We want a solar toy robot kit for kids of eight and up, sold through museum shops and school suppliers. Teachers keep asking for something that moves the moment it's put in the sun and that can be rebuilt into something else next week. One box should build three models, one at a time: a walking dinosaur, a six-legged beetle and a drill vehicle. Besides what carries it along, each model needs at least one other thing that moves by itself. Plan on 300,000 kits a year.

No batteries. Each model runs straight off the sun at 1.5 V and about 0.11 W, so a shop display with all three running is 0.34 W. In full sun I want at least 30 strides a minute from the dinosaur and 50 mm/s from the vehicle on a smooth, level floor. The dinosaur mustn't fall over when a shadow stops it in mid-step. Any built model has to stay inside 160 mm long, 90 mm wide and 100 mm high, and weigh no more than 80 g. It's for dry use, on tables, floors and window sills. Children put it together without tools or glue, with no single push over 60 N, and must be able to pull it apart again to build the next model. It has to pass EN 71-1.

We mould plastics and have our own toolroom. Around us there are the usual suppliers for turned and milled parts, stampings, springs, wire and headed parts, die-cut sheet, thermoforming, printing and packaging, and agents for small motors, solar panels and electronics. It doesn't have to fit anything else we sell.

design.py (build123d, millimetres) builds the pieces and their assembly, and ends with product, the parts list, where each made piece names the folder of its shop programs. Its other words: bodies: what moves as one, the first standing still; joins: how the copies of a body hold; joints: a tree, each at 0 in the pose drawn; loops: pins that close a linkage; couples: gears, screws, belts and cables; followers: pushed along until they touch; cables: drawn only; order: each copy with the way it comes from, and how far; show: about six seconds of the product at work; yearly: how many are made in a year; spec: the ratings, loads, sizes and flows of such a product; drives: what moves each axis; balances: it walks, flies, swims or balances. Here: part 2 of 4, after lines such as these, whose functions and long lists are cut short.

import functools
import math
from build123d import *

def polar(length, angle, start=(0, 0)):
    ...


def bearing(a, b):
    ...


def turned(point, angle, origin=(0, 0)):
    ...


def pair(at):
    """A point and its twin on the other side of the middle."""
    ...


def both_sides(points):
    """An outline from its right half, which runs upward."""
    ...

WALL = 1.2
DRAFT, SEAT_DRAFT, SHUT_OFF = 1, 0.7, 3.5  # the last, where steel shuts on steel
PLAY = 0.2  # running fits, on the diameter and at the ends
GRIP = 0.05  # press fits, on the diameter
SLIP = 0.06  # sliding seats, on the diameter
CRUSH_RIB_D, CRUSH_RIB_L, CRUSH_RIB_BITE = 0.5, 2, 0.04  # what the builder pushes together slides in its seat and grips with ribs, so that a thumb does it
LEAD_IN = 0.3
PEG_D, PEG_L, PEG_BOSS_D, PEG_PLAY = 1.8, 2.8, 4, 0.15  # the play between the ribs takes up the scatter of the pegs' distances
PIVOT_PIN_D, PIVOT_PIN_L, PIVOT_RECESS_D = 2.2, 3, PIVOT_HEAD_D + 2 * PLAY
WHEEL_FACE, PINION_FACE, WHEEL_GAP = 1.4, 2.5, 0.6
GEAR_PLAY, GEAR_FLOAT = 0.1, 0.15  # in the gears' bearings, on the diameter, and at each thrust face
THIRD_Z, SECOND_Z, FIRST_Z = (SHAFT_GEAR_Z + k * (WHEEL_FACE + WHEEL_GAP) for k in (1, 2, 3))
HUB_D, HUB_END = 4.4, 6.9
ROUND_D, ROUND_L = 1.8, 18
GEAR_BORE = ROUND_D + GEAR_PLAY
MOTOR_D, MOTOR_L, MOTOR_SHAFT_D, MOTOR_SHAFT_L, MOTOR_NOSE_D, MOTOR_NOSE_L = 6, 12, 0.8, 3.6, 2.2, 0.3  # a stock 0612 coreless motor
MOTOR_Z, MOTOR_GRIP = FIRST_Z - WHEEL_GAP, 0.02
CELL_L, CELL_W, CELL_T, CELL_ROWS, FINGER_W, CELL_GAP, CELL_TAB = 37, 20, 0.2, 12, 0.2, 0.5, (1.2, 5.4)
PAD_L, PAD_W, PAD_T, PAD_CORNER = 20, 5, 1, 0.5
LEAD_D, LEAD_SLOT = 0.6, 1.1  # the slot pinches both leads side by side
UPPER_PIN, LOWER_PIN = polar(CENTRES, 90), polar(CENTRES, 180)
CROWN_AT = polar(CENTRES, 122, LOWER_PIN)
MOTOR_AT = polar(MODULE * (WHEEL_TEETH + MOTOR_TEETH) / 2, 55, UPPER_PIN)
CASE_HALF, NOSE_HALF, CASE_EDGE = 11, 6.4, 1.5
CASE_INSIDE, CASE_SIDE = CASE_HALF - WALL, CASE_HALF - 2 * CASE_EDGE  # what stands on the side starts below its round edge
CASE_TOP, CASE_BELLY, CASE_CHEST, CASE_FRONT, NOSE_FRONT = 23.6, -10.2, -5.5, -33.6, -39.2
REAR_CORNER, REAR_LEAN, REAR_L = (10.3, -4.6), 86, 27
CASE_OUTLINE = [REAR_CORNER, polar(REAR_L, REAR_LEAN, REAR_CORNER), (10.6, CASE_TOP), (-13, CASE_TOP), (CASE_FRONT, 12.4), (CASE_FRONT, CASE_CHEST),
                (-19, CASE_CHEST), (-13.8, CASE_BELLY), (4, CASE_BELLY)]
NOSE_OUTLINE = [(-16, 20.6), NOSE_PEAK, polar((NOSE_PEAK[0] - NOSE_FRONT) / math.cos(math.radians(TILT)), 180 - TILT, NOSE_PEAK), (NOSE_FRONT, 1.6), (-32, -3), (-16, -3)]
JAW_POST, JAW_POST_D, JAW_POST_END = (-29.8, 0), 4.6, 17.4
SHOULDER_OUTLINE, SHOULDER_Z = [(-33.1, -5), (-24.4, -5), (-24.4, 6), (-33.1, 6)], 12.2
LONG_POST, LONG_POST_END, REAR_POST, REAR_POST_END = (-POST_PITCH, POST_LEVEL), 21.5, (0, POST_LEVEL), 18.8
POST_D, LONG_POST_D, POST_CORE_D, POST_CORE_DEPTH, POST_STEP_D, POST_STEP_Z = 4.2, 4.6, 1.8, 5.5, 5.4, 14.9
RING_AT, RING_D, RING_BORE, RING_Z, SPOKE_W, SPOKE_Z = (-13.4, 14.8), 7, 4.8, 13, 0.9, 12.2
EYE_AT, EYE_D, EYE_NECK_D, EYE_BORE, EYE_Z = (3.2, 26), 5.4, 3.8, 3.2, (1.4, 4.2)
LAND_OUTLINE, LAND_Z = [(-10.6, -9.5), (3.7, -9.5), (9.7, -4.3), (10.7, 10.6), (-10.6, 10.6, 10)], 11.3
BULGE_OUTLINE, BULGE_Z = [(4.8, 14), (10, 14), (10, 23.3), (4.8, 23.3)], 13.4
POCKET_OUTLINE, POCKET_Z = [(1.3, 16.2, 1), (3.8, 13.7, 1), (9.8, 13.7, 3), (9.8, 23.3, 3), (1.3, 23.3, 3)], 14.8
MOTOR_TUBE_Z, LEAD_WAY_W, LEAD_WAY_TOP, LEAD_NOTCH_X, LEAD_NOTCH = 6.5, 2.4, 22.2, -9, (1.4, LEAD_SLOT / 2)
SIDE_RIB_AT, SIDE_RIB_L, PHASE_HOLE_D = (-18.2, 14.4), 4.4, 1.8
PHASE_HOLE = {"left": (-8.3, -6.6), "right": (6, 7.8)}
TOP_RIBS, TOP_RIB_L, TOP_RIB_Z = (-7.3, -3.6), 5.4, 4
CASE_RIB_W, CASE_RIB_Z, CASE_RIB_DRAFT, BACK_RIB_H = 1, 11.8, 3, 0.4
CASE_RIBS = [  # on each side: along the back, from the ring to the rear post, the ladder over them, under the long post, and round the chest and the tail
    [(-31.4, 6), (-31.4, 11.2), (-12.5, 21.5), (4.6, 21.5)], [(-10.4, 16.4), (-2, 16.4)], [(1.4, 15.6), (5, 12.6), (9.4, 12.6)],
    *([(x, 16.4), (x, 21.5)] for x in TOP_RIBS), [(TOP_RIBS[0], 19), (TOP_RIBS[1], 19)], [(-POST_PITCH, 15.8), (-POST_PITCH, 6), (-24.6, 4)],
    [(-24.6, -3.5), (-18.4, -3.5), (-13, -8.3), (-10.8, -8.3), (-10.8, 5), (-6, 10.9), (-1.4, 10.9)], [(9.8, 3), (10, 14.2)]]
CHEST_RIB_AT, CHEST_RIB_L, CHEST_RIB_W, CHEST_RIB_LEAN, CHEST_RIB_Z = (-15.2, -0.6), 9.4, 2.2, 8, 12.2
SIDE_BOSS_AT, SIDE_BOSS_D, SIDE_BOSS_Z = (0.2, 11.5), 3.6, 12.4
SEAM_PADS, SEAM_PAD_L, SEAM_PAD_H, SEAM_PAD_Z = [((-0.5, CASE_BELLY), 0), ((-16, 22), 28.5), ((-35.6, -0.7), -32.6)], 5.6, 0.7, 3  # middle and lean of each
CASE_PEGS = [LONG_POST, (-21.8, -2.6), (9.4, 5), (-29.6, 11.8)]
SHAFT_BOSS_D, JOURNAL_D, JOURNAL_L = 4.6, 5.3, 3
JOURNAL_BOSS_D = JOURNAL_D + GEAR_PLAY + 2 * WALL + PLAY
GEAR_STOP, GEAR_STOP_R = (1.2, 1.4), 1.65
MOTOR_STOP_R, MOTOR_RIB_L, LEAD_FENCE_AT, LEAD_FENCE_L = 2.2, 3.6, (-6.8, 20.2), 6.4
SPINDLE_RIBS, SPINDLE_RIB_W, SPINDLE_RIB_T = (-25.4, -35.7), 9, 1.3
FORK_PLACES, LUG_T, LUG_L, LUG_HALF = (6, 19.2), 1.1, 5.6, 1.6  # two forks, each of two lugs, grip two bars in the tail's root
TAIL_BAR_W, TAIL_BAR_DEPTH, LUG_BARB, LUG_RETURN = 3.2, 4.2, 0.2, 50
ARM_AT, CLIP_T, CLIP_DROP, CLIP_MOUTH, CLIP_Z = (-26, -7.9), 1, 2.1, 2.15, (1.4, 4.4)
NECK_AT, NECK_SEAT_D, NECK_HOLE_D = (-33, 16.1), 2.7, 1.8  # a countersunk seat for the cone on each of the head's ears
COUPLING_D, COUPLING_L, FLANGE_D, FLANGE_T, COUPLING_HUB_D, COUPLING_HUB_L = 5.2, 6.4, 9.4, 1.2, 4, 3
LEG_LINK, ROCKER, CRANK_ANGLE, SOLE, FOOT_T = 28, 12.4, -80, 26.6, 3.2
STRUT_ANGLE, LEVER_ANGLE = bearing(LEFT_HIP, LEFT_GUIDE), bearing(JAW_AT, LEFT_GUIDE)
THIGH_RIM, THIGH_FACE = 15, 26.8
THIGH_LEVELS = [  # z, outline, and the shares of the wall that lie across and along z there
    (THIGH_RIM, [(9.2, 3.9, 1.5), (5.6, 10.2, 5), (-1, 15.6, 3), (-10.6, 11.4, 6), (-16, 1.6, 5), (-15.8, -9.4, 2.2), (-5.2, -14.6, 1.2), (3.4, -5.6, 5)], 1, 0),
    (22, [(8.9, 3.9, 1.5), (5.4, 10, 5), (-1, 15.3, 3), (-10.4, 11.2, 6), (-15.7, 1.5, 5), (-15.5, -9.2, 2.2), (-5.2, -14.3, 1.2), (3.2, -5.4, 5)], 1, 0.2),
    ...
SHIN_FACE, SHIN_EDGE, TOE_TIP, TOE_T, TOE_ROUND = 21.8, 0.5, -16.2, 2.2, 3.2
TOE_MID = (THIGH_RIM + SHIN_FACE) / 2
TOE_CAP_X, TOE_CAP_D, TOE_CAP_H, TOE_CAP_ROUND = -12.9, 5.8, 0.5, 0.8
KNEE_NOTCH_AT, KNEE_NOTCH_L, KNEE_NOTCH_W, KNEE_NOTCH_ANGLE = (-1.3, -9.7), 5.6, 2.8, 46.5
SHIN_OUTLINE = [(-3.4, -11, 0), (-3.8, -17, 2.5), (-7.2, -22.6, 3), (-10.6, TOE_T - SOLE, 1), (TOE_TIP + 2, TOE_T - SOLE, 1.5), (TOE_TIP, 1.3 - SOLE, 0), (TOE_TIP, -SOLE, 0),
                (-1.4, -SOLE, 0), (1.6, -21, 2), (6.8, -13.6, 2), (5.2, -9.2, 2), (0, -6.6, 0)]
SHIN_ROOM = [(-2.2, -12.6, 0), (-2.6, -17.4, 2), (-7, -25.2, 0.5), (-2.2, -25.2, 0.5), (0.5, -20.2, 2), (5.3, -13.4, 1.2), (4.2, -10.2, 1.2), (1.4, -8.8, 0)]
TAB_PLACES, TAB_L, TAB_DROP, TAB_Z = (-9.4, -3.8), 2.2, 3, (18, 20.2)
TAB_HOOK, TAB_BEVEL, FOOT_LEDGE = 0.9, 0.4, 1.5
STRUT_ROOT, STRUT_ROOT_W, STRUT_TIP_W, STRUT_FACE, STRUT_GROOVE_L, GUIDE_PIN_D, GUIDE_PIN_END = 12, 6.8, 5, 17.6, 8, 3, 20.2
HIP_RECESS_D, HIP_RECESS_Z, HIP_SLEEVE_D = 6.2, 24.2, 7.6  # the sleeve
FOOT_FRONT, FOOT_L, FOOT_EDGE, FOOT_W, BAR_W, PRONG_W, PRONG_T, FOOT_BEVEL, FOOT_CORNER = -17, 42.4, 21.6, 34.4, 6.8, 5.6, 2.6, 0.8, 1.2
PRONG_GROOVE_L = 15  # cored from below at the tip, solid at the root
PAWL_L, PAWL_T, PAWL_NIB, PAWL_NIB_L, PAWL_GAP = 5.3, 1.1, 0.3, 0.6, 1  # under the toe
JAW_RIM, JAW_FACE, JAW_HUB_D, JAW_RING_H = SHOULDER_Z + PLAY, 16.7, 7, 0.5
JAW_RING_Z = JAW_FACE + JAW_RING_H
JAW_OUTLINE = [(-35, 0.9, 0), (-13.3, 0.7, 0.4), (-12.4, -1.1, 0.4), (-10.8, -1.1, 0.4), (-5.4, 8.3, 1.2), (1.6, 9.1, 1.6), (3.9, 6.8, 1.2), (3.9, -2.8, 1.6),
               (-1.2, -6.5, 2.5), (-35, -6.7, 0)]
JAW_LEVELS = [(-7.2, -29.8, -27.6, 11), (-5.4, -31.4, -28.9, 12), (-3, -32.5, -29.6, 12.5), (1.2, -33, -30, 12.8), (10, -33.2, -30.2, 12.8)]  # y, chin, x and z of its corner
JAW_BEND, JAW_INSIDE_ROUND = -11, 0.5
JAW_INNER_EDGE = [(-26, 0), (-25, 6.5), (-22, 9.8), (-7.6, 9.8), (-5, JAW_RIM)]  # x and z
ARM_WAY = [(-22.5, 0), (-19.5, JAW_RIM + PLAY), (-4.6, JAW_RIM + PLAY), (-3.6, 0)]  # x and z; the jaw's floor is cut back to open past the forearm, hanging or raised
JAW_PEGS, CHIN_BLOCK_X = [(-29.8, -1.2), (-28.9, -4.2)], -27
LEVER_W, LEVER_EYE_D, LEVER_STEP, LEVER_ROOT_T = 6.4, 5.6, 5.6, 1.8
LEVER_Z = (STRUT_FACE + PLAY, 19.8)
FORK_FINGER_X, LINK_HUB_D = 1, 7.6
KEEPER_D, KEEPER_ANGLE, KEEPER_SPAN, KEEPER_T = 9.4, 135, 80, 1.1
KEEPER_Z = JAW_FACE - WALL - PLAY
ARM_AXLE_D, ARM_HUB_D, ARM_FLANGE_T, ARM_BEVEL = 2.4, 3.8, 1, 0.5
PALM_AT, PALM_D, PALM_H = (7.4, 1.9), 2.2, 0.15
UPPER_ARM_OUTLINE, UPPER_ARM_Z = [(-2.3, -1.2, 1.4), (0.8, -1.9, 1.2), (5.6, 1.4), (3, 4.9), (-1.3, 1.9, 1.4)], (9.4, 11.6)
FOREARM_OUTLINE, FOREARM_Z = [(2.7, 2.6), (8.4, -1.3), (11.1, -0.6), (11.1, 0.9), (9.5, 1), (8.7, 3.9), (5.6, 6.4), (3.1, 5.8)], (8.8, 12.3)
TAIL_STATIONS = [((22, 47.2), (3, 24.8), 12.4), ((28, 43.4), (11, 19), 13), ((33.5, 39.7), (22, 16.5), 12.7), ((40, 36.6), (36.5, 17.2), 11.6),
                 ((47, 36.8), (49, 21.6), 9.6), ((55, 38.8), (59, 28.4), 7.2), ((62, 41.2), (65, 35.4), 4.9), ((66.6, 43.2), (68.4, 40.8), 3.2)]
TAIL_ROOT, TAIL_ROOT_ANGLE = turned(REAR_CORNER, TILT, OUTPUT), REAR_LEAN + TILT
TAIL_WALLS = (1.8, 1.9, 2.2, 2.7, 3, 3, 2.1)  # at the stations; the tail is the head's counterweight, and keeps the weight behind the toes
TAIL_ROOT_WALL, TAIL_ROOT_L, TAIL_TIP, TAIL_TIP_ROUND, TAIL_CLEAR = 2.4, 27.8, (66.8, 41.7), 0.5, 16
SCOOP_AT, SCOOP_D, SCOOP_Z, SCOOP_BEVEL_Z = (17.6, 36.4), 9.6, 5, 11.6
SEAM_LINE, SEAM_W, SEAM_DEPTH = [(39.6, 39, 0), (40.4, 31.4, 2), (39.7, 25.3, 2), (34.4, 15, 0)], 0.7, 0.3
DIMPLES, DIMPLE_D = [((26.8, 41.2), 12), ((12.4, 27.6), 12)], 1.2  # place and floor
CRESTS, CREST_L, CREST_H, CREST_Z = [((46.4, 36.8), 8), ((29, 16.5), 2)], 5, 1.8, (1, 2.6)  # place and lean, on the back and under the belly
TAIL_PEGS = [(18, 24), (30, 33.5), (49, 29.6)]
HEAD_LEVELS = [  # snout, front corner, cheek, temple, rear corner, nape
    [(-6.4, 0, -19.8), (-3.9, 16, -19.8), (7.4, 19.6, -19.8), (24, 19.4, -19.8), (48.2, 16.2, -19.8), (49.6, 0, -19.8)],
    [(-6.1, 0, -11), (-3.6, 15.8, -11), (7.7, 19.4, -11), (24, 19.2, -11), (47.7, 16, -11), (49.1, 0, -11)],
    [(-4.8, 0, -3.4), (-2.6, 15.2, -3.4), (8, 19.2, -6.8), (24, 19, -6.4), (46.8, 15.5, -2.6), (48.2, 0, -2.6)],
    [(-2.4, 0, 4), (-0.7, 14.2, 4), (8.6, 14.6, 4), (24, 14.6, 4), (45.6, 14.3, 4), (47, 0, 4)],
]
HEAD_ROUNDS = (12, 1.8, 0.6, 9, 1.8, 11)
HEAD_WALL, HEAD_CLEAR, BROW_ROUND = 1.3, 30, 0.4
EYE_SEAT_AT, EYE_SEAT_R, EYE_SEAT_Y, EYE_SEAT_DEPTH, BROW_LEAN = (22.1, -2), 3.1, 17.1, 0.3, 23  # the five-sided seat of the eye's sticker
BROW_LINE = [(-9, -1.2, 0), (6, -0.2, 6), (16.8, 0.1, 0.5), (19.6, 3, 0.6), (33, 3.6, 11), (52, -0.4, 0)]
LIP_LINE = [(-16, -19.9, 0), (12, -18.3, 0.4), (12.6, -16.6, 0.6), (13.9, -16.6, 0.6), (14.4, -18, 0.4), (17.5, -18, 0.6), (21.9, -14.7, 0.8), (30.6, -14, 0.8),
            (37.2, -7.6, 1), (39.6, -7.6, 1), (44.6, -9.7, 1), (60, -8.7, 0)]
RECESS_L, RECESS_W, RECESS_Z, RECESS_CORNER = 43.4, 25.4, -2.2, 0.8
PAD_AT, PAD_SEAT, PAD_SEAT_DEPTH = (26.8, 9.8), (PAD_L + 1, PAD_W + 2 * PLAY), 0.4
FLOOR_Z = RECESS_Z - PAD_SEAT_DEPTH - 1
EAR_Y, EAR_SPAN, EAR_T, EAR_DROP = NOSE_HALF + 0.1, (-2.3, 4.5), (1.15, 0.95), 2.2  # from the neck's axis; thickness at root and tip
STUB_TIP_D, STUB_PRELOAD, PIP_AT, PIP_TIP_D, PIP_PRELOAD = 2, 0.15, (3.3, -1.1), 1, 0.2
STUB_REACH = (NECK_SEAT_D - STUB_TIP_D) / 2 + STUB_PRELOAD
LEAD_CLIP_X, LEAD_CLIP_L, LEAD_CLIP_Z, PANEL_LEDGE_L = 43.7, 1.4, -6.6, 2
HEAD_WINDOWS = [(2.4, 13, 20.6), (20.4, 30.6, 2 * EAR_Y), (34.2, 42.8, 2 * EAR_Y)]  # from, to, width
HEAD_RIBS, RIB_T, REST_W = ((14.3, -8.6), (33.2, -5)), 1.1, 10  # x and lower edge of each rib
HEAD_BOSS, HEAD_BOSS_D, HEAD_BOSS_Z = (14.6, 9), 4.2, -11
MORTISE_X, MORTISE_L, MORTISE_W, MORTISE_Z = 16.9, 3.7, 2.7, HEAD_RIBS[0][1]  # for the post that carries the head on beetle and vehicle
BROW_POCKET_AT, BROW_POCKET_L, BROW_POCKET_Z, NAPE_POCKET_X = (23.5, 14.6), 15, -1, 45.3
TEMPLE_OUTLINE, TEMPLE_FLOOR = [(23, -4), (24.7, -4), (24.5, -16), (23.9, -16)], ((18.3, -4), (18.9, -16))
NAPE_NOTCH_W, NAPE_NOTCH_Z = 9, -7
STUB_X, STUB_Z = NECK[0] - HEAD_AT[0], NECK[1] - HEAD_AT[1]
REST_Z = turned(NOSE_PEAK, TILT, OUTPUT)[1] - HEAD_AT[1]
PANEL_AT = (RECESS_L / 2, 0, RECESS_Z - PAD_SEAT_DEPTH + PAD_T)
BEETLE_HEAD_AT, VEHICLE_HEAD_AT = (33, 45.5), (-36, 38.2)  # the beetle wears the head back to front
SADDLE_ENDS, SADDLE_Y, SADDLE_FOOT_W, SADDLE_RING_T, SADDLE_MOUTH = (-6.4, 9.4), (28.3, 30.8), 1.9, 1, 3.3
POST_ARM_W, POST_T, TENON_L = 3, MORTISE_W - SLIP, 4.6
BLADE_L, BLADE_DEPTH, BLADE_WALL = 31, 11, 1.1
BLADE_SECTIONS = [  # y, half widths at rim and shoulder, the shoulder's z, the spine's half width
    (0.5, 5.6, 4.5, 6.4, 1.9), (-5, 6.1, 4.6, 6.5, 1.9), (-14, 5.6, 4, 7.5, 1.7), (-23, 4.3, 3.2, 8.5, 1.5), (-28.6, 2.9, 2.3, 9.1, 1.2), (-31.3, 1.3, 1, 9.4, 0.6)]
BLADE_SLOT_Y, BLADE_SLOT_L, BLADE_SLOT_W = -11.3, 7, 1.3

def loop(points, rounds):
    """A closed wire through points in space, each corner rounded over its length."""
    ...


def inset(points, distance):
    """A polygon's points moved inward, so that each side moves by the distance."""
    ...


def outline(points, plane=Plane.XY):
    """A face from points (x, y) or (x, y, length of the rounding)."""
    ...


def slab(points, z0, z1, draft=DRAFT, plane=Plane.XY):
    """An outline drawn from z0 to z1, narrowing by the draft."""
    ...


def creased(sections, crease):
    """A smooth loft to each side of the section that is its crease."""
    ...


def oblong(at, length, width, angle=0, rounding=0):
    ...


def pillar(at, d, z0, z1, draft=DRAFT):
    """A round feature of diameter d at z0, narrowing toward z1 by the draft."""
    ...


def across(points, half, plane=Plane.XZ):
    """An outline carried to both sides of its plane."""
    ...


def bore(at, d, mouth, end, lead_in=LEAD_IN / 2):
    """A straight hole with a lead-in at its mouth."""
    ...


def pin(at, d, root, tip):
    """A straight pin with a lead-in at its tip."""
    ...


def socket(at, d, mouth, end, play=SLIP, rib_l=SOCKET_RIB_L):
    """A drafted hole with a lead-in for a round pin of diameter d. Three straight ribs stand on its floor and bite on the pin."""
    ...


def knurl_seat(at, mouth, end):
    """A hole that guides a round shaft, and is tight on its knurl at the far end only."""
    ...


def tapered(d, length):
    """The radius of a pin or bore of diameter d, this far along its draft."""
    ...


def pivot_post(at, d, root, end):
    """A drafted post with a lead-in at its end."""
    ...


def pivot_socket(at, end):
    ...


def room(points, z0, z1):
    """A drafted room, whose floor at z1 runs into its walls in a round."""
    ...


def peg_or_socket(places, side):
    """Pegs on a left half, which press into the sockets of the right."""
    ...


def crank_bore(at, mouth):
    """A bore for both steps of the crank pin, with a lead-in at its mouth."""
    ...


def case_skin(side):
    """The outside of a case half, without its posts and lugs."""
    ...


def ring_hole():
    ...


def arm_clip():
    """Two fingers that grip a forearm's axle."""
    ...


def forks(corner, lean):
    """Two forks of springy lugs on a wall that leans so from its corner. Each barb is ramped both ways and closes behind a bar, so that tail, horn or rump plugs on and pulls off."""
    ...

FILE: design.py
def spindle_notch(x, d):
    return Solid.make_cylinder(d / 2, 2 * WALL, Plane((x - WALL, CROWN_AT[1], 0), z_dir=(1, 0, 0)))


def pin_bosses(side):
    """Where the bosses of the two fixed round shafts stand, and the level at which each ends."""
    if side == "left":
        return [(UPPER_PIN, FIRST_Z + WHEEL_FACE + GEAR_FLOAT), (LOWER_PIN, FIRST_Z + PLAY)]
    return [(at, PINION_FACE + GEAR_FLOAT - THIRD_Z) for at in (UPPER_PIN, LOWER_PIN)]


def case_ribs():
    """The ribs on the side, and those that run on over the back."""
    for line in CASE_RIBS:
        ways = [bearing(a, b) for a, b in zip(line, line[1:])]
        bends = [(a + ((b - a + 180) % 360 - 180) / 2, CASE_RIB_W / 2 / math.cos(math.radians((b - a + 180) % 360 - 180) / 2)) for a, b in zip(ways[:1] + ways, ways + ways[-1:])]
        left, right = ([polar(side * half, way + 90, at) for at, (way, half) in zip(line, bends)] for side in (1, -1))
        add(slab(right + left[::-1], CASE_INSIDE, CASE_RIB_Z, CASE_RIB_DRAFT))
    add([slab(oblong((x, CASE_TOP - WALL / 4), CASE_RIB_W + PLAY, WALL / 2 + 2 * BACK_RIB_H), 0, CASE_HALF - PLAY, SEAT_DRAFT) for x in TOP_RIBS])
    add([slab(oblong(CHEST_RIB_AT, CHEST_RIB_L, CHEST_RIB_W, CHEST_RIB_LEAN, 1), CASE_INSIDE, CHEST_RIB_Z, 2 * CASE_RIB_DRAFT), slab(oblong(SIDE_RIB_AT, WALL, SIDE_RIB_L), CASE_HALF, SHOULDER_Z)])
    add([pillar(RING_AT, RING_D, CASE_INSIDE, RING_Z), pillar(SIDE_BOSS_AT, SIDE_BOSS_D, CASE_INSIDE, SIDE_BOSS_Z)])


def case_outside():
    """The tail's forks, the pads on the seam, the forearm's clip, the posts of jaw, wheel and legs, and the eye for the panel's post."""
    add(forks(REAR_CORNER, REAR_LEAN))
    add([slab(oblong(at, SEAM_PAD_L, 2 * SEAM_PAD_H, lean), 0, SEAM_PAD_Z) for at, lean in SEAM_PADS])
    extrude(arm_clip(), CLIP_Z[1] - CLIP_Z[0])
    add([pivot_post(JAW_POST, JAW_POST_D, SHOULDER_Z, JAW_POST_END), pivot_post(LONG_POST, LONG_POST_D, 0, LONG_POST_END)])
    add([pillar(REAR_POST, POST_STEP_D, CASE_INSIDE, POST_STEP_Z), pivot_post(REAR_POST, POST_D, POST_STEP_Z, REAR_POST_END)])
    add([pillar(EYE_AT, EYE_D, *EYE_Z), pillar(EYE_AT, EYE_NECK_D, 0, EYE_Z[0], 0)])
    add([slab(oblong((EYE_AT[0], CASE_TOP - PLAY), EYE_D / 2, WALL), *EYE_Z), slab(oblong((EYE_AT[0], CASE_TOP + PLAY), EYE_NECK_D / 2, WALL), 0, EYE_Z[0], 0)])


def case_inside(side):
    """The room for the gears, with its bosses, the drill spindle's ribs and the motor's tube."""
    rooms = [room(inset(CASE_OUTLINE, WALL), 0, CASE_INSIDE), room(inset(NOSE_OUTLINE, WALL), 0, NOSE_HALF - WALL),
             room(inset(SHOULDER_OUTLINE, WALL), CASE_SIDE, SHOULDER_Z - WALL)]
    if side == "left":
        rooms.append(room(inset(BULGE_OUTLINE, WALL), CASE_SIDE, BULGE_Z - WALL))
    add(rooms, mode=Mode.SUBTRACT)

    # Bosses of the shafts
    add([pillar(at, SHAFT_BOSS_D, CASE_INSIDE, end) for at, end in (*pin_bosses(side), (CROWN_AT, HUB_END + PLAY))])
    add(pillar((0, 0), JOURNAL_BOSS_D, CASE_INSIDE, LAND_Z - JOURNAL_L, 0))
    add([slab(oblong((x, CROWN_AT[1]), SPINDLE_RIB_T, SPINDLE_RIB_W), top, 0, SEAT_DRAFT) for x, top in zip(SPINDLE_RIBS, (CASE_HALF, NOSE_HALF - WALL))])

    # Bosses of the pegs; the one under the long post is webbed to the nose
    within_walls = slab(inset(CASE_OUTLINE, WALL / 2), 0, CASE_HALF)
    add([pillar(at, PEG_BOSS_D, CASE_HALF - WALL / 2, 0, SEAT_DRAFT) & within_walls for at in CASE_PEGS if at != LONG_POST])
    add(pillar(LONG_POST, PEG_BOSS_D, CASE_HALF - WALL / 2, 0, SEAT_DRAFT))
    add(slab(oblong(polar(PEG_BOSS_D / 4, 90, LONG_POST), PEG_BOSS_D, PEG_BOSS_D / 2), NOSE_HALF - WALL / 2, 0, SEAT_DRAFT))

    if side == "left":
        # A stop that reaches past the second gear's wheel to the third gear
        add(slab(oblong(polar(GEAR_STOP_R, 180, LOWER_PIN), *GEAR_STOP), FIRST_Z + WALL, THIRD_Z + WHEEL_FACE + GEAR_FLOAT, SEAT_DRAFT))

        # The second gear's thrust face: a sleeve round the long shaft, cut open for the first gear's wheel
        root, face = LAND_Z - JOURNAL_L, SECOND_Z + WHEEL_FACE + PLAY
        sleeve = pillar((0, 0), JOURNAL_BOSS_D, root, face, SEAT_DRAFT) - pillar((0, 0), JOURNAL_D + GEAR_PLAY + PLAY, root, face, -SEAT_DRAFT)
        add(sleeve & slab(oblong((0, WALL - JOURNAL_BOSS_D), 2 * JOURNAL_BOSS_D, 2 * JOURNAL_BOSS_D), root, face, SEAT_DRAFT))

        # A rib that keeps the motor in its tube, and two that stiffen the top wall
        rib = oblong(polar(MOTOR_STOP_R + MOTOR_RIB_L / 2, 0, MOTOR_AT), MOTOR_RIB_L, WALL + 0.1)
        add(slab(rib, BULGE_Z - WALL / 2, MOTOR_Z + PLAY / 2, SEAT_DRAFT) & case_skin(side))
        add([slab(oblong((x, CASE_TOP - (WALL + TOP_RIB_L) / 2), WALL, TOP_RIB_L), CASE_INSIDE, TOP_RIB_Z, SEAT_DRAFT) for x in TOP_RIBS])
    else:
        # A stop that reaches past the shaft gear to the first gear's pinion
        add(slab(oblong(polar(GEAR_STOP_R, 90, UPPER_PIN), *GEAR_STOP, 90), PINION_FACE + WALL - THIRD_Z, PINION_FACE + GEAR_FLOAT - FIRST_Z, SEAT_DRAFT))

        # A fence that turns the leads along the top wall, clear of the gears
        add(slab(oblong(LEAD_FENCE_AT, LEAD_FENCE_L, WALL + 0.1), CASE_INSIDE, 0, SEAT_DRAFT))

        # The motor's tube, slit for its leads
        add(pillar(MOTOR_AT, MOTOR_D + 2 * WALL, CASE_INSIDE, MOTOR_TUBE_Z))
        lead_way = oblong((MOTOR_AT[0], (MOTOR_AT[1] + LEAD_WAY_TOP) / 2), LEAD_WAY_W, LEAD_WAY_TOP - MOTOR_AT[1])
        add([socket(MOTOR_AT, MOTOR_D, MOTOR_TUBE_Z, MOTOR_L - MOTOR_Z), slab(lead_way, MOTOR_TUBE_Z, POCKET_Z - 1, SEAT_DRAFT)], mode=Mode.SUBTRACT)


def case_holes(side):
    """Bearings, notches in the seam, and holes."""
    if side == "left":  # the round shafts slip into this half and are pressed into the other
        holes = [pillar(at, ROUND_D + GRIP, (ROUND_L + PLAY) / 2, end, -SEAT_DRAFT) for at, end in pin_bosses(side)]
        holes += [pillar(at, ROUND_D + 2 * LEAD_IN, end, end + LEAD_IN, 45) for at, end in pin_bosses(side)]
    else:
        holes = [knurl_seat(at, end, ROUND_L / 2) for at, end in pin_bosses(side)]
    holes += [bore(CROWN_AT, GEAR_BORE, HUB_END + PLAY, CASE_INSIDE), pillar((0, 0), JOURNAL_D + GEAR_PLAY, 0, LAND_Z, 0)]
    holes += map(spindle_notch, (*SPINDLE_RIBS, NOSE_FRONT + WALL / 2), (GEAR_BORE, COUPLING_HUB_D + PLAY, COUPLING_D + PLAY))
    holes += [slab(oblong((LEAD_NOTCH_X, CASE_TOP), LEAD_NOTCH[0], 3 * WALL), 0, LEAD_NOTCH[1])]
    holes += [bore(NECK_AT, NECK_HOLE_D, NOSE_HALF, NOSE_HALF - WALL, (NECK_SEAT_D - NECK_HOLE_D) / 2), pillar(PHASE_HOLE[side], PHASE_HOLE_D, CASE_INSIDE, LAND_Z, 0)]
    holes += [ring_hole(), pillar(EYE_AT, EYE_BORE, EYE_Z[1], EYE_Z[0] + WALL), pillar(SIDE_BOSS_AT, SIDE_BOSS_D - 2, SIDE_BOSS_Z, LAND_Z)]
    holes += [pillar(REAR_POST, POST_CORE_D, REAR_POST_END, REAR_POST_END - POST_CORE_DEPTH), pivot_socket(LONG_POST, LONG_POST_END), pivot_socket(JAW_POST, JAW_POST_END)]
    add(holes, mode=Mode.SUBTRACT)
    add([slab(oblong(polar(RING_BORE / 4 + PLAY, 50 + 120 * k, RING_AT), RING_BORE / 2 + PLAY, SPOKE_W, 50 + 120 * k), CASE_INSIDE, SPOKE_Z, 0) for k in range(3)])
    add(pillar(RING_AT, 1.6 * SPOKE_W, CASE_INSIDE, SPOKE_Z, 0))


def case_half(side):
    with BuildPart() as half:
        add(case_skin(side))
        case_ribs()
        case_outside()
        case_inside(side)
        peg_or_socket(CASE_PEGS, side)
        case_holes(side)
        if side == "right":
            mirror(about=Plane.XY, mode=Mode.REPLACE)
    return half.part


def make_case_left():
    return case_half("left")


def make_case_right():
    return case_half("right")


# Legs and feet


def thigh(wall=0):
    """The thigh's dome, or with a wall the room inside it."""
    return creased([outline(inset(points, wall * sideways), Plane.XY.offset(z - wall * along)).outer_wire() for z, points, sideways, along in THIGH_LEVELS], 1)


def sole_tab(x):
    """A tab that drops through the foot and slides back until its hook wedges under a ledge. Its bevel pushes the foot's pawl aside."""
    front, back, hook, under = -TAB_L / 2, TAB_L / 2, TAB_L / 2 + TAB_HOOK, FOOT_LEDGE - GRIP / 2
    (inner, outer), bottom = TAB_Z, -SOLE - TAB_DROP
    end_on = [(WALL - SOLE, inner), (bottom + 2 * TAB_BEVEL, inner), (bottom, inner + TAB_BEVEL), (bottom, outer), (WALL - SOLE, outer)]
    points = [(front, -WALL / 2), (front, TAB_DROP - LEAD_IN), (front + LEAD_IN, TAB_DROP), (hook, TAB_DROP), (hook, under + PLAY), (hook - 2 * PLAY, under), (back, under), (back, -WALL / 2)]
    return slab([(x + u, -SOLE - depth) for u, depth in points], *TAB_Z, 0) & across(end_on, SOLE, Plane.YZ)


def toe_cap():
    """The low, round pad on the toe."""
    r, top = TOE_CAP_D / 2, TOE_T + TOE_CAP_H
    pad = Solid.revolve(outline([(0, TOE_T / 2), (r, TOE_T / 2), (r, top, TOE_CAP_ROUND), (0, top)]), 360, Axis.Y)
    return Pos(TOE_CAP_X, -SOLE, TOE_MID) * pad

@functools.cache
def left_leg():
    guide = polar(LEG_LINK, STRUT_ANGLE)
    strut = [turned((x, side * width / 2), STRUT_ANGLE) for x, width, side in ((STRUT_ROOT, STRUT_ROOT_W, -1), (LEG_LINK, STRUT_TIP_W, -1), (LEG_LINK, STRUT_TIP_W, 1), (STRUT_ROOT, STRUT_ROOT_W, 1))]
    with BuildPart() as shin:
        add(slab(SHIN_OUTLINE, THIGH_RIM, SHIN_FACE, SEAT_DRAFT))
        chamfer(shin.edges().group_by(Axis.Z)[-1].filter_by(lambda edge: edge.center().Y > TOE_T / 2 - SOLE and edge.center().X > TOE_TIP + 1), SHIN_EDGE)
        add(across(oblong((0, TOE_MID), -2 * TOE_TIP - 0.4, SHIN_FACE - THIGH_RIM + 0.2, 0, TOE_ROUND), 2 * SOLE), mode=Mode.INTERSECT)
        add(slab(SHIN_ROOM, THIGH_RIM, SHIN_FACE - WALL), mode=Mode.SUBTRACT)
    with BuildPart() as limb:
        add([thigh(), shin.part, toe_cap(), *map(sole_tab, TAB_PLACES)])
        with BuildSketch(Plane.XY.offset(THIGH_RIM)):
            add(outline(strut))
            with Locations(guide):
                Circle(STRUT_TIP_W / 2)
        extrude(amount=STRUT_FACE - THIGH_RIM)
        add(pin(guide, GUIDE_PIN_D, STRUT_FACE, GUIDE_PIN_END))
        groove = oblong(polar(LEG_LINK - STRUT_TIP_W / 2 - STRUT_GROOVE_L / 2, STRUT_ANGLE), STRUT_GROOVE_L, STRUT_TIP_W - 2 * WALL, STRUT_ANGLE, 1)
        knee = oblong(KNEE_NOTCH_AT, KNEE_NOTCH_L, KNEE_NOTCH_W, KNEE_NOTCH_ANGLE)
        add([thigh(WALL) - slab(inset(knee, -WALL), THIGH_FACE, SHIN_FACE - WALL, SEAT_DRAFT), slab(groove, THIGH_RIM, STRUT_FACE - WALL)], mode=Mode.SUBTRACT)
        add(slab(knee, SHIN_FACE, THIGH_FACE, -DRAFT), mode=Mode.SUBTRACT)

        # The hip: a sleeve for both steps of the crank pin, under a recess
        add([pillar((0, 0), HIP_RECESS_D + 2 * WALL, THIGH_FACE, HIP_RECESS_Z - WALL) & thigh(WALL / 2), pillar((0, 0), HIP_SLEEVE_D, HIP_RECESS_Z, THIGH_RIM)])
        add([*crank_bore((0, 0), THIGH_RIM), pillar((0, 0), HIP_RECESS_D, THIGH_FACE + 0.1, HIP_RECESS_Z, 3 * DRAFT)], mode=Mode.SUBTRACT)
    return limb.part


def mirrored(part, plane=Plane.XY):
    with BuildPart() as other:
        add(part)
        mirror(about=plane, mode=Mode.REPLACE)
    return other.part


def make_leg_left():
    return left_leg()


def make_leg_right():
    return mirrored(left_leg())


def foot_slots():
    """For each tab, a slot that guides its sides and the room under the ledge; and the gap round the pawl."""
    middle, width, slide = sum(TAB_Z) / 2, TAB_Z[1] - TAB_Z[0] + SLIP, TAB_HOOK + PLAY
    slots = [slab(oblong((x + shift, middle), TAB_L + slide, width), 0, top, 0) for x in TAB_PLACES for shift, top in ((-slide / 2, FOOT_T), (slide / 2, FOOT_T - FOOT_LEDGE))]
    tip, face = TAB_PLACES[0] - TAB_L / 2, TAB_Z[0] - SLIP / 2
    return [*slots, slab(oblong((tip + (PAWL_GAP - PAWL_L) / 2, face - PAWL_T / 2), PAWL_L + PAWL_GAP, PAWL_T + 2 * PAWL_GAP), 0, FOOT_T, 0)]


def foot_pawl():
    """A tongue whose nib springs in front of the first tab when the foot is home, so that a stubbed toe can't push it off."""
    tip, face = TAB_PLACES[0] - TAB_L / 2 - SLIP / 2, TAB_Z[0] - SLIP / 2
    root, nib = tip - PAWL_L, face + PAWL_NIB
    return slab([(root, face - PAWL_T), (tip, face - PAWL_T), (tip, nib), (tip - PAWL_NIB_L, nib), (tip - PAWL_NIB_L - PAWL_NIB, face), (root, face)], 0, FOOT_T, 0)


@functools.cache
def make_foot_right():
    """A side bar with two prongs that reach in under the body; z = 0 is the floor."""
    front, rear, bar, tip, cut = FOOT_FRONT, FOOT_FRONT + FOOT_L, FOOT_EDGE - BAR_W, FOOT_EDGE - FOOT_W, FOOT_CORNER
    end = [(cut, FOOT_EDGE), (0, FOOT_EDGE - cut), (0, bar - cut), (PRONG_W + cut, bar - cut), (PRONG_W + 2 * cut, bar)]
    with BuildPart() as frame:
        add(slab([(front + x, y) for x, y in end] + [(rear - x, y) for x, y in end[::-1]], 0, FOOT_T))
        chamfer(frame.edges().group_by(Axis.Z)[-1], FOOT_BEVEL / 2)
        for x in (front + PRONG_W / 2 + 0.1, rear - PRONG_W / 2 - 0.1):
            prong = [(x - PRONG_W / 2, bar), (x - PRONG_W / 2, tip, cut), (x + PRONG_W / 2, tip, cut), (x + PRONG_W / 2, bar)]
            add([slab(prong, 0, PRONG_T - FOOT_BEVEL, 0), slab(prong, PRONG_T - FOOT_BEVEL, PRONG_T, 45)])
            add(slab(oblong((x, tip + 1.5 * WALL + PRONG_GROOVE_L / 2), PRONG_W - 2.5 * WALL, PRONG_GROOVE_L, 0, cut / 2), 0, PRONG_T - WALL), mode=Mode.SUBTRACT)
        start, stop = TAB_PLACES[1] + TAB_L / 2 + TAB_HOOK + PLAY + WALL, rear - PRONG_W
        add(slab(oblong(((start + stop) / 2, FOOT_EDGE - BAR_W / 2), stop - start, BAR_W - 2.5 * WALL, 0, cut / 2), 0, FOOT_T - WALL), mode=Mode.SUBTRACT)
        add(foot_slots(), mode=Mode.SUBTRACT)
        add(foot_pawl())
    return frame.part


def make_foot_left():
    return mirrored(make_foot_right(), Plane.XZ)


# Jaw, guide link and forearms


@functools.cache
def jaw_form(wall=0):
    """The jaw half's outside, or with a wall the room inside it."""
    rear = JAW_HUB_D
    plans = [[(chin + wall, y, 0), (chin + wall + 0.5, y, corner_z / 2), (corner_x + wall, y, corner_z - wall), (JAW_BEND, y, JAW_FACE - wall), (rear, y, JAW_FACE - wall), (rear, y, 0)]
             for y, chin, corner_x, corner_z in JAW_LEVELS]
    plan = Solid.make_loft([loop(points, (0, 3.5, 1.4, 3, 0, 0)) for points in plans])
    if wall:
        with BuildPart() as hollow:
            add(plan & slab(inset(JAW_OUTLINE, wall), 0, JAW_FACE, SEAT_DRAFT))
            cheek = hollow.faces().filter_by(lambda face: face.normal_at().Z > 0.5).edges()
            fillet([edge for edge in cheek if cheek.count(edge) == 1], JAW_INSIDE_ROUND)
        return hollow.part
    side, edge = inset(JAW_OUTLINE, 0.2), JAW_FACE - 0.5
    sections = ((JAW_OUTLINE, 0), (side, edge), (inset(side, 0.6), JAW_FACE + 0.1))
    return plan & Solid.make_loft([outline(points, Plane.XY.offset(z)).outer_wire() for points, z in sections], ruled=True)


def mouth():
    """The room between the jaw's two sides."""
    return across([(JAW_INNER_EDGE[0][0], -1), *JAW_INNER_EDGE, (2 * ROCKER, JAW_RIM), (2 * ROCKER, -1)], ROCKER)


def arm_way():
    """The room for the forearm in the jaw's floor."""
    return across(ARM_WAY, ROCKER) & slab(oblong((-ROCKER, -ROCKER / 2 - WALL), 2 * ROCKER, ROCKER - WALL), 0, JAW_FACE, SHUT_OFF)


def under_lever():
    """The room that the leg's strut swings in."""
    step = LEVER_STEP + WALL + 0.4
    return slab(oblong((step + ROCKER / 2, 0), ROCKER, 2 * LEVER_W), LEVER_Z[0], 0, -SHUT_OFF).rotate(Axis.Z, LEVER_ANGLE)


def jaw_lever():
    """The cranked lever by which the left leg rocks the jaw."""
    root, start, tip = JAW_RIM + LEVER_ROOT_T, JAW_HUB_D / 2 - WALL / 2, ROCKER + LEVER_EYE_D / 2
    edge_on = [(0, JAW_RIM), (0, root), (LEVER_STEP, root), (LEVER_STEP + 0.3, LEVER_Z[1], 0.8), (2 * ROCKER, LEVER_Z[1]), (2 * ROCKER, JAW_RIM)]
    face_on = [(start, -LEVER_W / 2), (ROCKER - LEVER_W / 2, -LEVER_W / 2, 1), (tip, -LEVER_EYE_D / 2, 2.6), (tip, LEVER_EYE_D / 2, 2.2), (start, LEVER_W / 2)]
    return (across(edge_on, LEVER_W) & slab(face_on, JAW_RIM, GUIDE_PIN_END)).rotate(Axis.Z, LEVER_ANGLE) - under_lever()


def fork():
    """The right jaw half's opening round the guide link's hub."""
    r, low = (LINK_HUB_D + PLAY) / 2, -JAW_HUB_D - 1
    slot = [(0, r - 0.05), (0, 0.05 - r), (FORK_FINGER_X, 0.05 - r), (FORK_FINGER_X, low), (JAW_HUB_D, low), (JAW_HUB_D, r - 0.05)]
    return pillar((0, 0), 2 * r, JAW_RIM, LEVER_Z[0], -DRAFT).fuse(slab(slot, JAW_RIM, LEVER_Z[0], -DRAFT))


def post_bore():
    """A hub's bore for the jaw's post, with a lead-in."""
    return pillar((0, 0), JAW_POST_D + PLAY, JAW_RIM, LEVER_Z[0], SEAT_DRAFT).fuse(pillar((0, 0), JAW_POST_D + PLAY + LEAD_IN, JAW_RIM, JAW_RIM + LEAD_IN, 30))


def jaw_half(side):
    with BuildPart() as half:
        add(jaw_form())
        if side == "left":
            add(jaw_lever())
        behind_chin = across([(CHIN_BLOCK_X, 0), (CHIN_BLOCK_X + 0.5, JAW_FACE), (ROCKER, JAW_FACE), (ROCKER, 0)], ROCKER)
        add([jaw_form(WALL) & behind_chin, mouth(), arm_way()], mode=Mode.SUBTRACT)
        peg_or_socket(JAW_PEGS, side)
        if side == "left":
            add([pillar((0, 0), JAW_HUB_D, JAW_FACE - WALL / 2, JAW_RIM), pillar((0, 0), JAW_HUB_D, JAW_FACE - WALL / 2, JAW_RING_Z, 15)])
            add([post_bore(), bore(polar(ROCKER, LEVER_ANGLE), GUIDE_PIN_D + PLAY, *LEVER_Z)], mode=Mode.SUBTRACT)
        else:
            add(fork(), mode=Mode.SUBTRACT)
            mirror(about=Plane.XY, mode=Mode.REPLACE)
    return half.part


def make_jaw_left():
    return jaw_half("left")


def make_jaw_right():
    return jaw_half("right")


def keeper_sector(z0, z1):
    return slab([(0, 0), *(polar(2 * KEEPER_D, KEEPER_ANGLE + side * KEEPER_SPAN / 2) for side in (-1, 1))], z0, z1, 0)


def make_guide_link():
    """The right leg's rocker. The pivot pin's head lies in the recess of its hub; its keeper lies behind the wall of the jaw's fork."""
    eye = (ROCKER, 0)
    with BuildPart() as link:
        with BuildSketch(Plane.XY.offset(LEVER_Z[0])):
            with BuildLine():
                lean = math.degrees(math.acos((LINK_HUB_D - LEVER_EYE_D) / 2 / ROCKER))
                hub = CenterArc((0, 0), LINK_HUB_D / 2, lean, 360 - 2 * lean)
                tip = CenterArc(eye, LEVER_EYE_D / 2, -lean, 2 * lean)
                Line(hub @ 1, tip @ 0)
                Line(tip @ 1, hub @ 0)
            make_face()
        extrude(amount=LEVER_Z[1] - LEVER_Z[0], taper=2 * DRAFT)
        add([pillar((0, 0), LINK_HUB_D, KEEPER_Z, LEVER_Z[0], 0), pillar((0, 0), LINK_HUB_D, KEEPER_Z, JAW_RIM),
             pillar((0, 0), KEEPER_D, KEEPER_Z, KEEPER_Z - KEEPER_T) & keeper_sector(KEEPER_Z - KEEPER_T, KEEPER_Z)])
        groove = oblong((ROCKER / 2 + 0.4, 0), ROCKER / 2.5, LEVER_EYE_D / 2, 0, 1)
        add([slab(groove, LEVER_Z[1], LEVER_Z[0] + WALL), post_bore(), pillar((0, 0), PIVOT_RECESS_D, LEVER_Z[1], JAW_RING_Z, SEAT_DRAFT), bore(eye, GUIDE_PIN_D + PLAY, *LEVER_Z)], mode=Mode.SUBTRACT)
        mirror(about=Plane.XY, mode=Mode.REPLACE)
    return link.part


def ridged(z0, z1):
    """The width of an arm between two levels, drafted to both sides of the axle."""
    upper, lower = (slab(oblong((0, (z0 + z1) / 2), 2 * ROCKER, z1 - z0), 0, end, DRAFT, Plane.XZ) for end in (-8, 8))
    return upper.fuse(lower)


@functools.cache
def make_forearm_left():
    inner, outer = FOREARM_Z
    with BuildPart() as arm:
        add(slab(UPPER_ARM_OUTLINE, 0, outer, 0) & ridged(*UPPER_ARM_Z))
        add(slab(FOREARM_OUTLINE, 0, outer - ARM_BEVEL, 0).fuse(slab(FOREARM_OUTLINE, outer - ARM_BEVEL, outer, 45)) & ridged(inner, outer + PLAY / 4))
        add([pillar((0, 0), ARM_AXLE_D, PLAY, UPPER_ARM_Z[0] + WALL, 0), pillar((0, 0), ARM_HUB_D, CLIP_Z[0] - PLAY - ARM_FLANGE_T, CLIP_Z[0] - PLAY, 0)])
        add(pillar((0, 0), ARM_HUB_D, CLIP_Z[1] + PLAY, CLIP_Z[1] + PLAY + ARM_FLANGE_T, 0))
        add(pillar(PALM_AT, PALM_D + 2 * LEAD_IN, inner + LEAD_IN, inner - PALM_H, 45))
    return arm.part


def make_forearm_right():
    return mirrored(make_forearm_left())


# Tail, which is also the beetle's horn


@functools.cache
def tail_form(walls=(0,) * len(TAIL_STATIONS)):
    """Half of the tail, or with walls the room inside it: a crowned belly, a bevel, a flank and a flat back."""
    sections = []
    for (top, bottom, half), wall in zip(TAIL_STATIONS, walls):
        height, lean = math.dist(top, bottom), bearing(bottom, top)
        points = [(0, -1), (0.035 * height, 0.8 * half), (0.36 * height, half), (height - 0.035 * half, 0.96 * half), (height, -1)]
        points = [(wall, -1), *inset(points, wall)[1:-1], (height - wall, -1)]
        size = min(1.3, 0.09 * height)
        sections.append(loop([(*polar(s, lean, bottom), z) for s, z in points], (0, size, size, size, 0)))
    return Solid.make_loft(sections)


def tail_ends(root=0, top=0):
    """What lies between the root's face, the lobe above it and the tip."""
    start = polar(root, TAIL_ROOT_ANGLE - 90, TAIL_ROOT)
    lobe = polar(TAIL_ROOT_L - top, TAIL_ROOT_ANGLE, start)
    return slab([polar(-TAIL_CLEAR, TAIL_ROOT_ANGLE, start), (*lobe, WALL), polar(TAIL_CLEAR, 0, lobe), polar(5, 135, TAIL_TIP), polar(5, -45, TAIL_TIP), (TAIL_TIP[0], 0)], 0, TAIL_CLEAR)


def scoop(wall=0):
    return pillar(SCOOP_AT, SCOOP_D + 2 * wall, SCOOP_Z - wall, TAIL_CLEAR, DRAFT if wall else -DRAFT)


def root_windows(corner, lean):
    """A window to each side of a bar, with room for a fork's lug to spring."""
    width = LUG_T + 2 * LUG_BARB
    places = [place + side * (TAIL_BAR_W + width) / 2 for place in FORK_PLACES for side in (-1, 1)]
    return [slab(oblong(polar(place, lean, corner), width, 2 * (LUG_L + LEAD_IN), lean), 0, LUG_HALF + SLIP / 2, 0) for place in places]


def root_bars(corner, lean):
    """The ribs behind a root's wall, which the forks grip."""
    middles = [polar((TAIL_BAR_DEPTH + WALL / 2) / 2, lean - 90, polar(place, lean, corner)) for place in FORK_PLACES]
    return [slab(oblong(middle, TAIL_BAR_W, TAIL_BAR_DEPTH - WALL / 2, lean), 0, TAIL_CLEAR, -SEAT_DRAFT) for middle in middles]


@functools.cache
def tail_shell():
    band = [(x - SEAM_W / 2, y, r) for x, y, r in SEAM_LINE] + [(x + SEAM_W / 2, y, r) for x, y, r in SEAM_LINE[::-1]]
    under_seam, mid_wall = tail_form((SEAM_DEPTH,) * len(TAIL_STATIONS)), tail_form(tuple(wall / 2 for wall in TAIL_WALLS))
    with BuildPart() as shell:
        add(tail_form() & tail_ends())
        tip = shell.faces().sort_by_distance((*TAIL_TIP, 1))[0]
        fillet(tip.edges().filter_by(lambda edge: edge.center().Z > PLAY), TAIL_TIP_ROUND)
        add([slab(band, 0, TAIL_CLEAR, -SEAT_DRAFT) - under_seam, scoop(), pillar(SCOOP_AT, SCOOP_D - 0.4, SCOOP_BEVEL_Z, TAIL_CLEAR, -40),
             *(pillar(at, DIMPLE_D, TAIL_CLEAR, floor) for at, floor in DIMPLES)], mode=Mode.SUBTRACT)
        for at, lean in CRESTS:
            add([slab(oblong(at, CREST_L, CREST_H, lean, 0.5), 0, CREST_Z[0]), slab(oblong(at, WALL, CREST_H - 0.3, lean), 0, CREST_Z[1])])
        add((tail_form(TAIL_WALLS) & tail_ends(TAIL_ROOT_WALL, TAIL_ROOT_WALL + PLAY)) - scoop(TAIL_WALLS[0]), mode=Mode.SUBTRACT)
        add([pillar(at, PEG_BOSS_D - 0.3, 0, TAIL_CLEAR, -SEAT_DRAFT) & mid_wall for at in TAIL_PEGS])
        add([(bar & mid_wall) - scoop(WALL / 2) for bar in root_bars(TAIL_ROOT, TAIL_ROOT_ANGLE)])
        add(root_windows(TAIL_ROOT, TAIL_ROOT_ANGLE), mode=Mode.SUBTRACT)
    return shell.part


def tail_half(side):
    with BuildPart() as half:
        add(tail_shell())
        peg_or_socket(TAIL_PEGS, side)
        if side == "right":
            mirror(about=Plane.XY, mode=Mode.REPLACE)
    return half.part


def make_tail_left():
    return tail_half("left")


def make_tail_right():
    return tail_half("right")


# Head


@functools.cache
def head_form(wall=0):
    """The head's outside, or with a wall the room inside it."""
    rounds = HEAD_ROUNDS + HEAD_ROUNDS[-2:0:-1]
    return creased([loop(inset(level + [(x, -y, z) for x, y, z in level[-2:0:-1]], wall), rounds) for level in HEAD_LEVELS], 2)


def under_floor(wall):
    """The room under the panel's recess, inside a wall this thick."""
    return head_form(wall) & slab(oblong((RECESS_L / 2, 0), 3 * HEAD_CLEAR, 2 * HEAD_CLEAR), -HEAD_CLEAR, FLOOR_Z, 0)


def below_lip():
    """All that lies under the head's lower edge."""
    notch = slab(oblong((HEAD_LEVELS[0][-1][0], 0), 8, NAPE_NOTCH_W + 0.6), NAPE_NOTCH_Z - 5, NAPE_NOTCH_Z, 3 * DRAFT)
    return across([*LIP_LINE, (LIP_LINE[-1][0], -HEAD_CLEAR), (LIP_LINE[0][0], -HEAD_CLEAR)], HEAD_CLEAR).fuse(notch)


def head_windows():
    """The windows in the recess's floor; the last two run down between the ears, to their stubs and to their pips."""
    windows = [slab(oblong(((start + end) / 2, 0), end - start, width, 0, 0.5), RECESS_Z, FLOOR_Z, 0) for start, end, width in HEAD_WINDOWS]
    between = oblong((STUB_X + sum(EAR_SPAN) / 2, 0), EAR_SPAN[1] - EAR_SPAN[0] + 0.8, 2 * EAR_Y + 0.2)
    leaning = across([(x + way * (RECESS_Z - z) * math.tan(math.radians(SHUT_OFF)), z) for (x, _, _), way, z in
                      ((between[0], 1, RECESS_Z), (between[0], 1, STUB_Z), (between[1], -1, STUB_Z), (between[1], -1, RECESS_Z))], HEAD_CLEAR)
    return [*windows, slab(between, RECESS_Z, STUB_Z, SEAT_DRAFT) & leaning, slab(oblong((STUB_X + PIP_AT[0], 0), PIP_TIP_D + WALL, 2 * EAR_Y), STUB_Z, STUB_Z + PIP_AT[1], 0)]


def eye_seat(side):
    """A shallow seat on the brow's slope. Its upper edges rise straight, so that it leaves the mould."""
    slope, middle = math.tan(math.radians(BROW_LEAN)), EYE_SEAT_AT[1]
    corners = [polar(EYE_SEAT_R, 90 + 72 * k, EYE_SEAT_AT) for k in range(5)]
    floor = [(EYE_SEAT_Y - EYE_SEAT_DEPTH - rise * slope, middle + rise) for rise in (-4, 4)]
    gable = [(x, EYE_SEAT_Y - (z - middle) * slope) for x, z in (corners[-1], corners[0], corners[1])]
    gable = [polar(2, bearing(gable[1], gable[0]), gable[0]), gable[1], polar(2, bearing(gable[1], gable[2]), gable[2]), (EYE_SEAT_AT[0], HEAD_CLEAR)]
    sill = [*corners[1:], (corners[-1][0], middle + 4), (corners[1][0], middle + 4)]
    beyond = [*floor, (HEAD_CLEAR, middle + 4), (HEAD_CLEAR, middle - 4)]
    return across(sill, HEAD_CLEAR) & across([(side * y, z) for y, z in beyond], 2 * HEAD_CLEAR, Plane.YZ) & slab([(x, side * y) for x, y in gable], middle - 4, middle + 4, 0)


def temple_groove(side):
    depth = [*TEMPLE_FLOOR, (HEAD_CLEAR, TEMPLE_FLOOR[1][1]), (HEAD_CLEAR, TEMPLE_FLOOR[0][1])]
    return across(TEMPLE_OUTLINE, HEAD_CLEAR) & across([(side * y, z) for y, z in depth], 2 * HEAD_CLEAR, Plane.YZ)


def ear(side):
    """A springy ear beside the case's nose."""
    low, (front, rear), (root_t, tip_t) = STUB_Z - EAR_DROP, (STUB_X + x for x in EAR_SPAN), EAR_T
    face_on = [(front - 0.15, FLOOR_Z), (front, low, 1.8), (rear, low, 0.9), (rear + 0.15, FLOOR_Z)]
    edge_on = [(0, FLOOR_Z), (0, low - 0.1), (tip_t, low - 0.1), (root_t, FLOOR_Z)]
    return across(face_on, HEAD_CLEAR) & across([(side * (EAR_Y + y), z) for y, z in edge_on], 2 * HEAD_CLEAR, Plane.YZ)


def ear_cone(side, at, tip_d, reach):
    """A cone of 45 degrees on an ear, which reaches this far past the face of the case's nose: it rides on and off by itself."""
    height = EAR_Y + 0.2 - NOSE_HALF + reach
    return Solid.make_cone(tip_d / 2, tip_d / 2 + height, height, Plane((STUB_X + at[0], side * (NOSE_HALF - reach), STUB_Z + at[1]), z_dir=(0, side, 0)))


def make_head():
    both = (-1, 1)
    with BuildPart() as head:
        add(head_form())
        add(across([*BROW_LINE, (BROW_LINE[-1][0], HEAD_CLEAR), (BROW_LINE[0][0], HEAD_CLEAR)], HEAD_CLEAR), mode=Mode.SUBTRACT)
        top = head.faces().filter_by(lambda face: face.normal_at().Z > 0.5).edges()
        fillet([edge for edge in top if top.count(edge) == 1], BROW_ROUND)
        add([under_floor(HEAD_WALL), below_lip(), *map(temple_groove, both), *map(eye_seat, both)], mode=Mode.SUBTRACT)

        # Underneath: ribs, the rest on the case's nose, the ears, two bosses, and the ribbed mortise for the panel's post
        add([slab(oblong((x, 0), RIB_T, 2 * HEAD_CLEAR), FLOOR_Z, edge, SEAT_DRAFT) & head_form(HEAD_WALL / 2) for x, edge in HEAD_RIBS])
        add(slab(oblong((HEAD_RIBS[1][0], 0), RIB_T, REST_W), FLOOR_Z, REST_Z, SEAT_DRAFT))
        add([ear(side) for side in both])
        add([pillar(at, HEAD_BOSS_D, FLOOR_Z, HEAD_BOSS_Z) for at in pair(HEAD_BOSS)])
        mortise = oblong((MORTISE_X, 0), MORTISE_L, MORTISE_W)
        add(slab(inset(mortise, -WALL), FLOOR_Z, MORTISE_Z, SEAT_DRAFT))
        add([slab(mortise, MORTISE_Z, FLOOR_Z, 0), slab(inset(mortise, -LEAD_IN / 2), MORTISE_Z, MORTISE_Z + LEAD_IN, 30)], mode=Mode.SUBTRACT)
        add([pin(at, CRUSH_RIB_D, FLOOR_Z, FLOOR_Z - CRUSH_RIB_L) for at in pair((MORTISE_X, (POST_T + CRUSH_RIB_D) / 2 - CRUSH_RIB_BITE))])
        add([pillar(at, POST_CORE_D, HEAD_BOSS_Z, HEAD_BOSS_Z + POST_CORE_DEPTH) for at in pair(HEAD_BOSS)], mode=Mode.SUBTRACT)

        # The leads' clip
        add([slab(oblong(at, LEAD_CLIP_L, WALL), FLOOR_Z, LEAD_CLIP_Z, SEAT_DRAFT) for at in pair((LEAD_CLIP_X, (LEAD_SLOT + WALL) / 2))])

        # The brows and the nape are cored from below
        add([slab(oblong(at, BROW_POCKET_L, HEAD_WALL), FLOOR_Z, BROW_POCKET_Z) for at in pair(BROW_POCKET_AT)], mode=Mode.SUBTRACT)
        add(slab(oblong((NAPE_POCKET_X, 0), HEAD_WALL, BROW_POCKET_L), FLOOR_Z, BROW_POCKET_Z), mode=Mode.SUBTRACT)

        # On top: the panel's recess, the pads' seats, a ledge under the panel's free end, and the windows
        add(slab(oblong((RECESS_L / 2, 0), RECESS_L + PLAY, RECESS_W + PLAY, 0, RECESS_CORNER), HEAD_LEVELS[-1][0][2], RECESS_Z), mode=Mode.SUBTRACT)
        add([slab(oblong(at, *PAD_SEAT), RECESS_Z, RECESS_Z - PAD_SEAT_DEPTH) for at in pair(PAD_AT)], mode=Mode.SUBTRACT)
        add(slab(oblong((0, 0), 2 * PANEL_LEDGE_L, CELL_W), RECESS_Z, PANEL_AT[2] - 0.1) & head_form(HEAD_WALL / 2))
        add(head_windows(), mode=Mode.SUBTRACT)

        # On each ear: the stub that is the neck's pivot, and the pip that brakes it
        add([ear_cone(side, (0, 0), STUB_TIP_D, STUB_REACH) for side in both])
        add([ear_cone(side, PIP_AT, PIP_TIP_D, PIP_PRELOAD) for side in both])
    return head.part


def make_foam_pad():
    with BuildPart() as pad:
        with BuildSketch():
            RectangleRounded(PAD_L, PAD_W, PAD_CORNER)
        extrude(amount=PAD_T)
    return pad.part

# Panel posts


def panel_post(tenon_x, head_y):
    """A flat saddle whose ring snaps over the neck of the case's eye, with an arm to the tenon that is pressed into the head."""
    (front, rear), (low, high), mouth = SADDLE_ENDS, SADDLE_Y, head_y + MORTISE_Z
    root = (front + 1, (low + high) / 2) if tenon_x < front else (rear - 1.5, (low + high) / 2)
    knee, half = (tenon_x, mouth - POST_ARM_W / 2), (MORTISE_L - SLIP) / 2
    bend = polar(POST_ARM_W, bearing(knee, root), knee) if tenon_x > front else (tenon_x + 2 * POST_ARM_W, knee[1])
    with BuildPart() as post:
        with BuildSketch(Plane.XY.offset(-POST_T / 2)):
            with Locations(EYE_AT):
                Circle(EYE_NECK_D / 2 + SADDLE_RING_T)
            add(outline([(front, low), (rear, low), (rear, high, 1), (front, high, 1)]))
            add([outline(oblong((x, (CASE_TOP + high - 1) / 2), SADDLE_FOOT_W, high - 1 - CASE_TOP)) for x in (front + SADDLE_FOOT_W / 2, rear - SADDLE_FOOT_W / 2)])
            SlotCenterPoint(tuple((a + b) / 2 for a, b in zip(root, bend)), root, high - low)
            add(outline(oblong(((knee[0] + bend[0]) / 2, knee[1]), abs(knee[0] - bend[0]) + 2 * half + WALL, POST_ARM_W, 0, 0.5)))
            add(outline([(tenon_x + x, mouth + y) for x, y in both_sides([(half, -1), (half, TENON_L - 2 * LEAD_IN), (half - LEAD_IN, TENON_L)])]))
            with Locations(EYE_AT):
                Circle((EYE_NECK_D + SLIP / 2) / 2, mode=Mode.SUBTRACT)
            opening = [(EYE_NECK_D, -EYE_NECK_D), (EYE_NECK_D, -2.1), (SADDLE_MOUTH / 2 + LEAD_IN, -2.1), (SADDLE_MOUTH / 2, -1.4), (SADDLE_MOUTH / 2, 0)]
            add(outline([(EYE_AT[0] + x, EYE_AT[1] + y) for x, y in both_sides(opening)]), mode=Mode.SUBTRACT)
        extrude(amount=POST_T)
    return post.part


def make_beetle_post():
    return panel_post(BEETLE_HEAD_AT[0] - MORTISE_X, BEETLE_HEAD_AT[1])


def make_vehicle_post():
    return panel_post(VEHICLE_HEAD_AT[0] + MORTISE_X, VEHICLE_HEAD_AT[1])


# Beetle


def blade_form(wall=0):
    """A beetle leg's two flanks, two bevels and spine, or with a wall the room between them."""
    sections = []
    for y, rim, shoulder, level, spine in BLADE_SECTIONS[: -1 if wall else None]:
        half = [(rim - wall, -1, 0), (shoulder - wall, level - wall / 3, 0.5), (spine - wall / 3, BLADE_DEPTH - wall, 0.3)]
        sections.append(loop([(x, y, z) for x, z, _ in both_sides(half)], [size for _, _, size in both_sides(half)]))
    return Solid.make_loft(sections)


def blade_slot(more=0):
    """The slot in a leg's spine, which narrows toward its tip like the drill's tabs."""
    top, half = BLADE_SLOT_Y + BLADE_SLOT_L / 2, (BLADE_SLOT_W + more) / 2
    return both_sides([(tapered(2 * half, BLADE_SLOT_L), top - BLADE_SLOT_L), (half, top)])
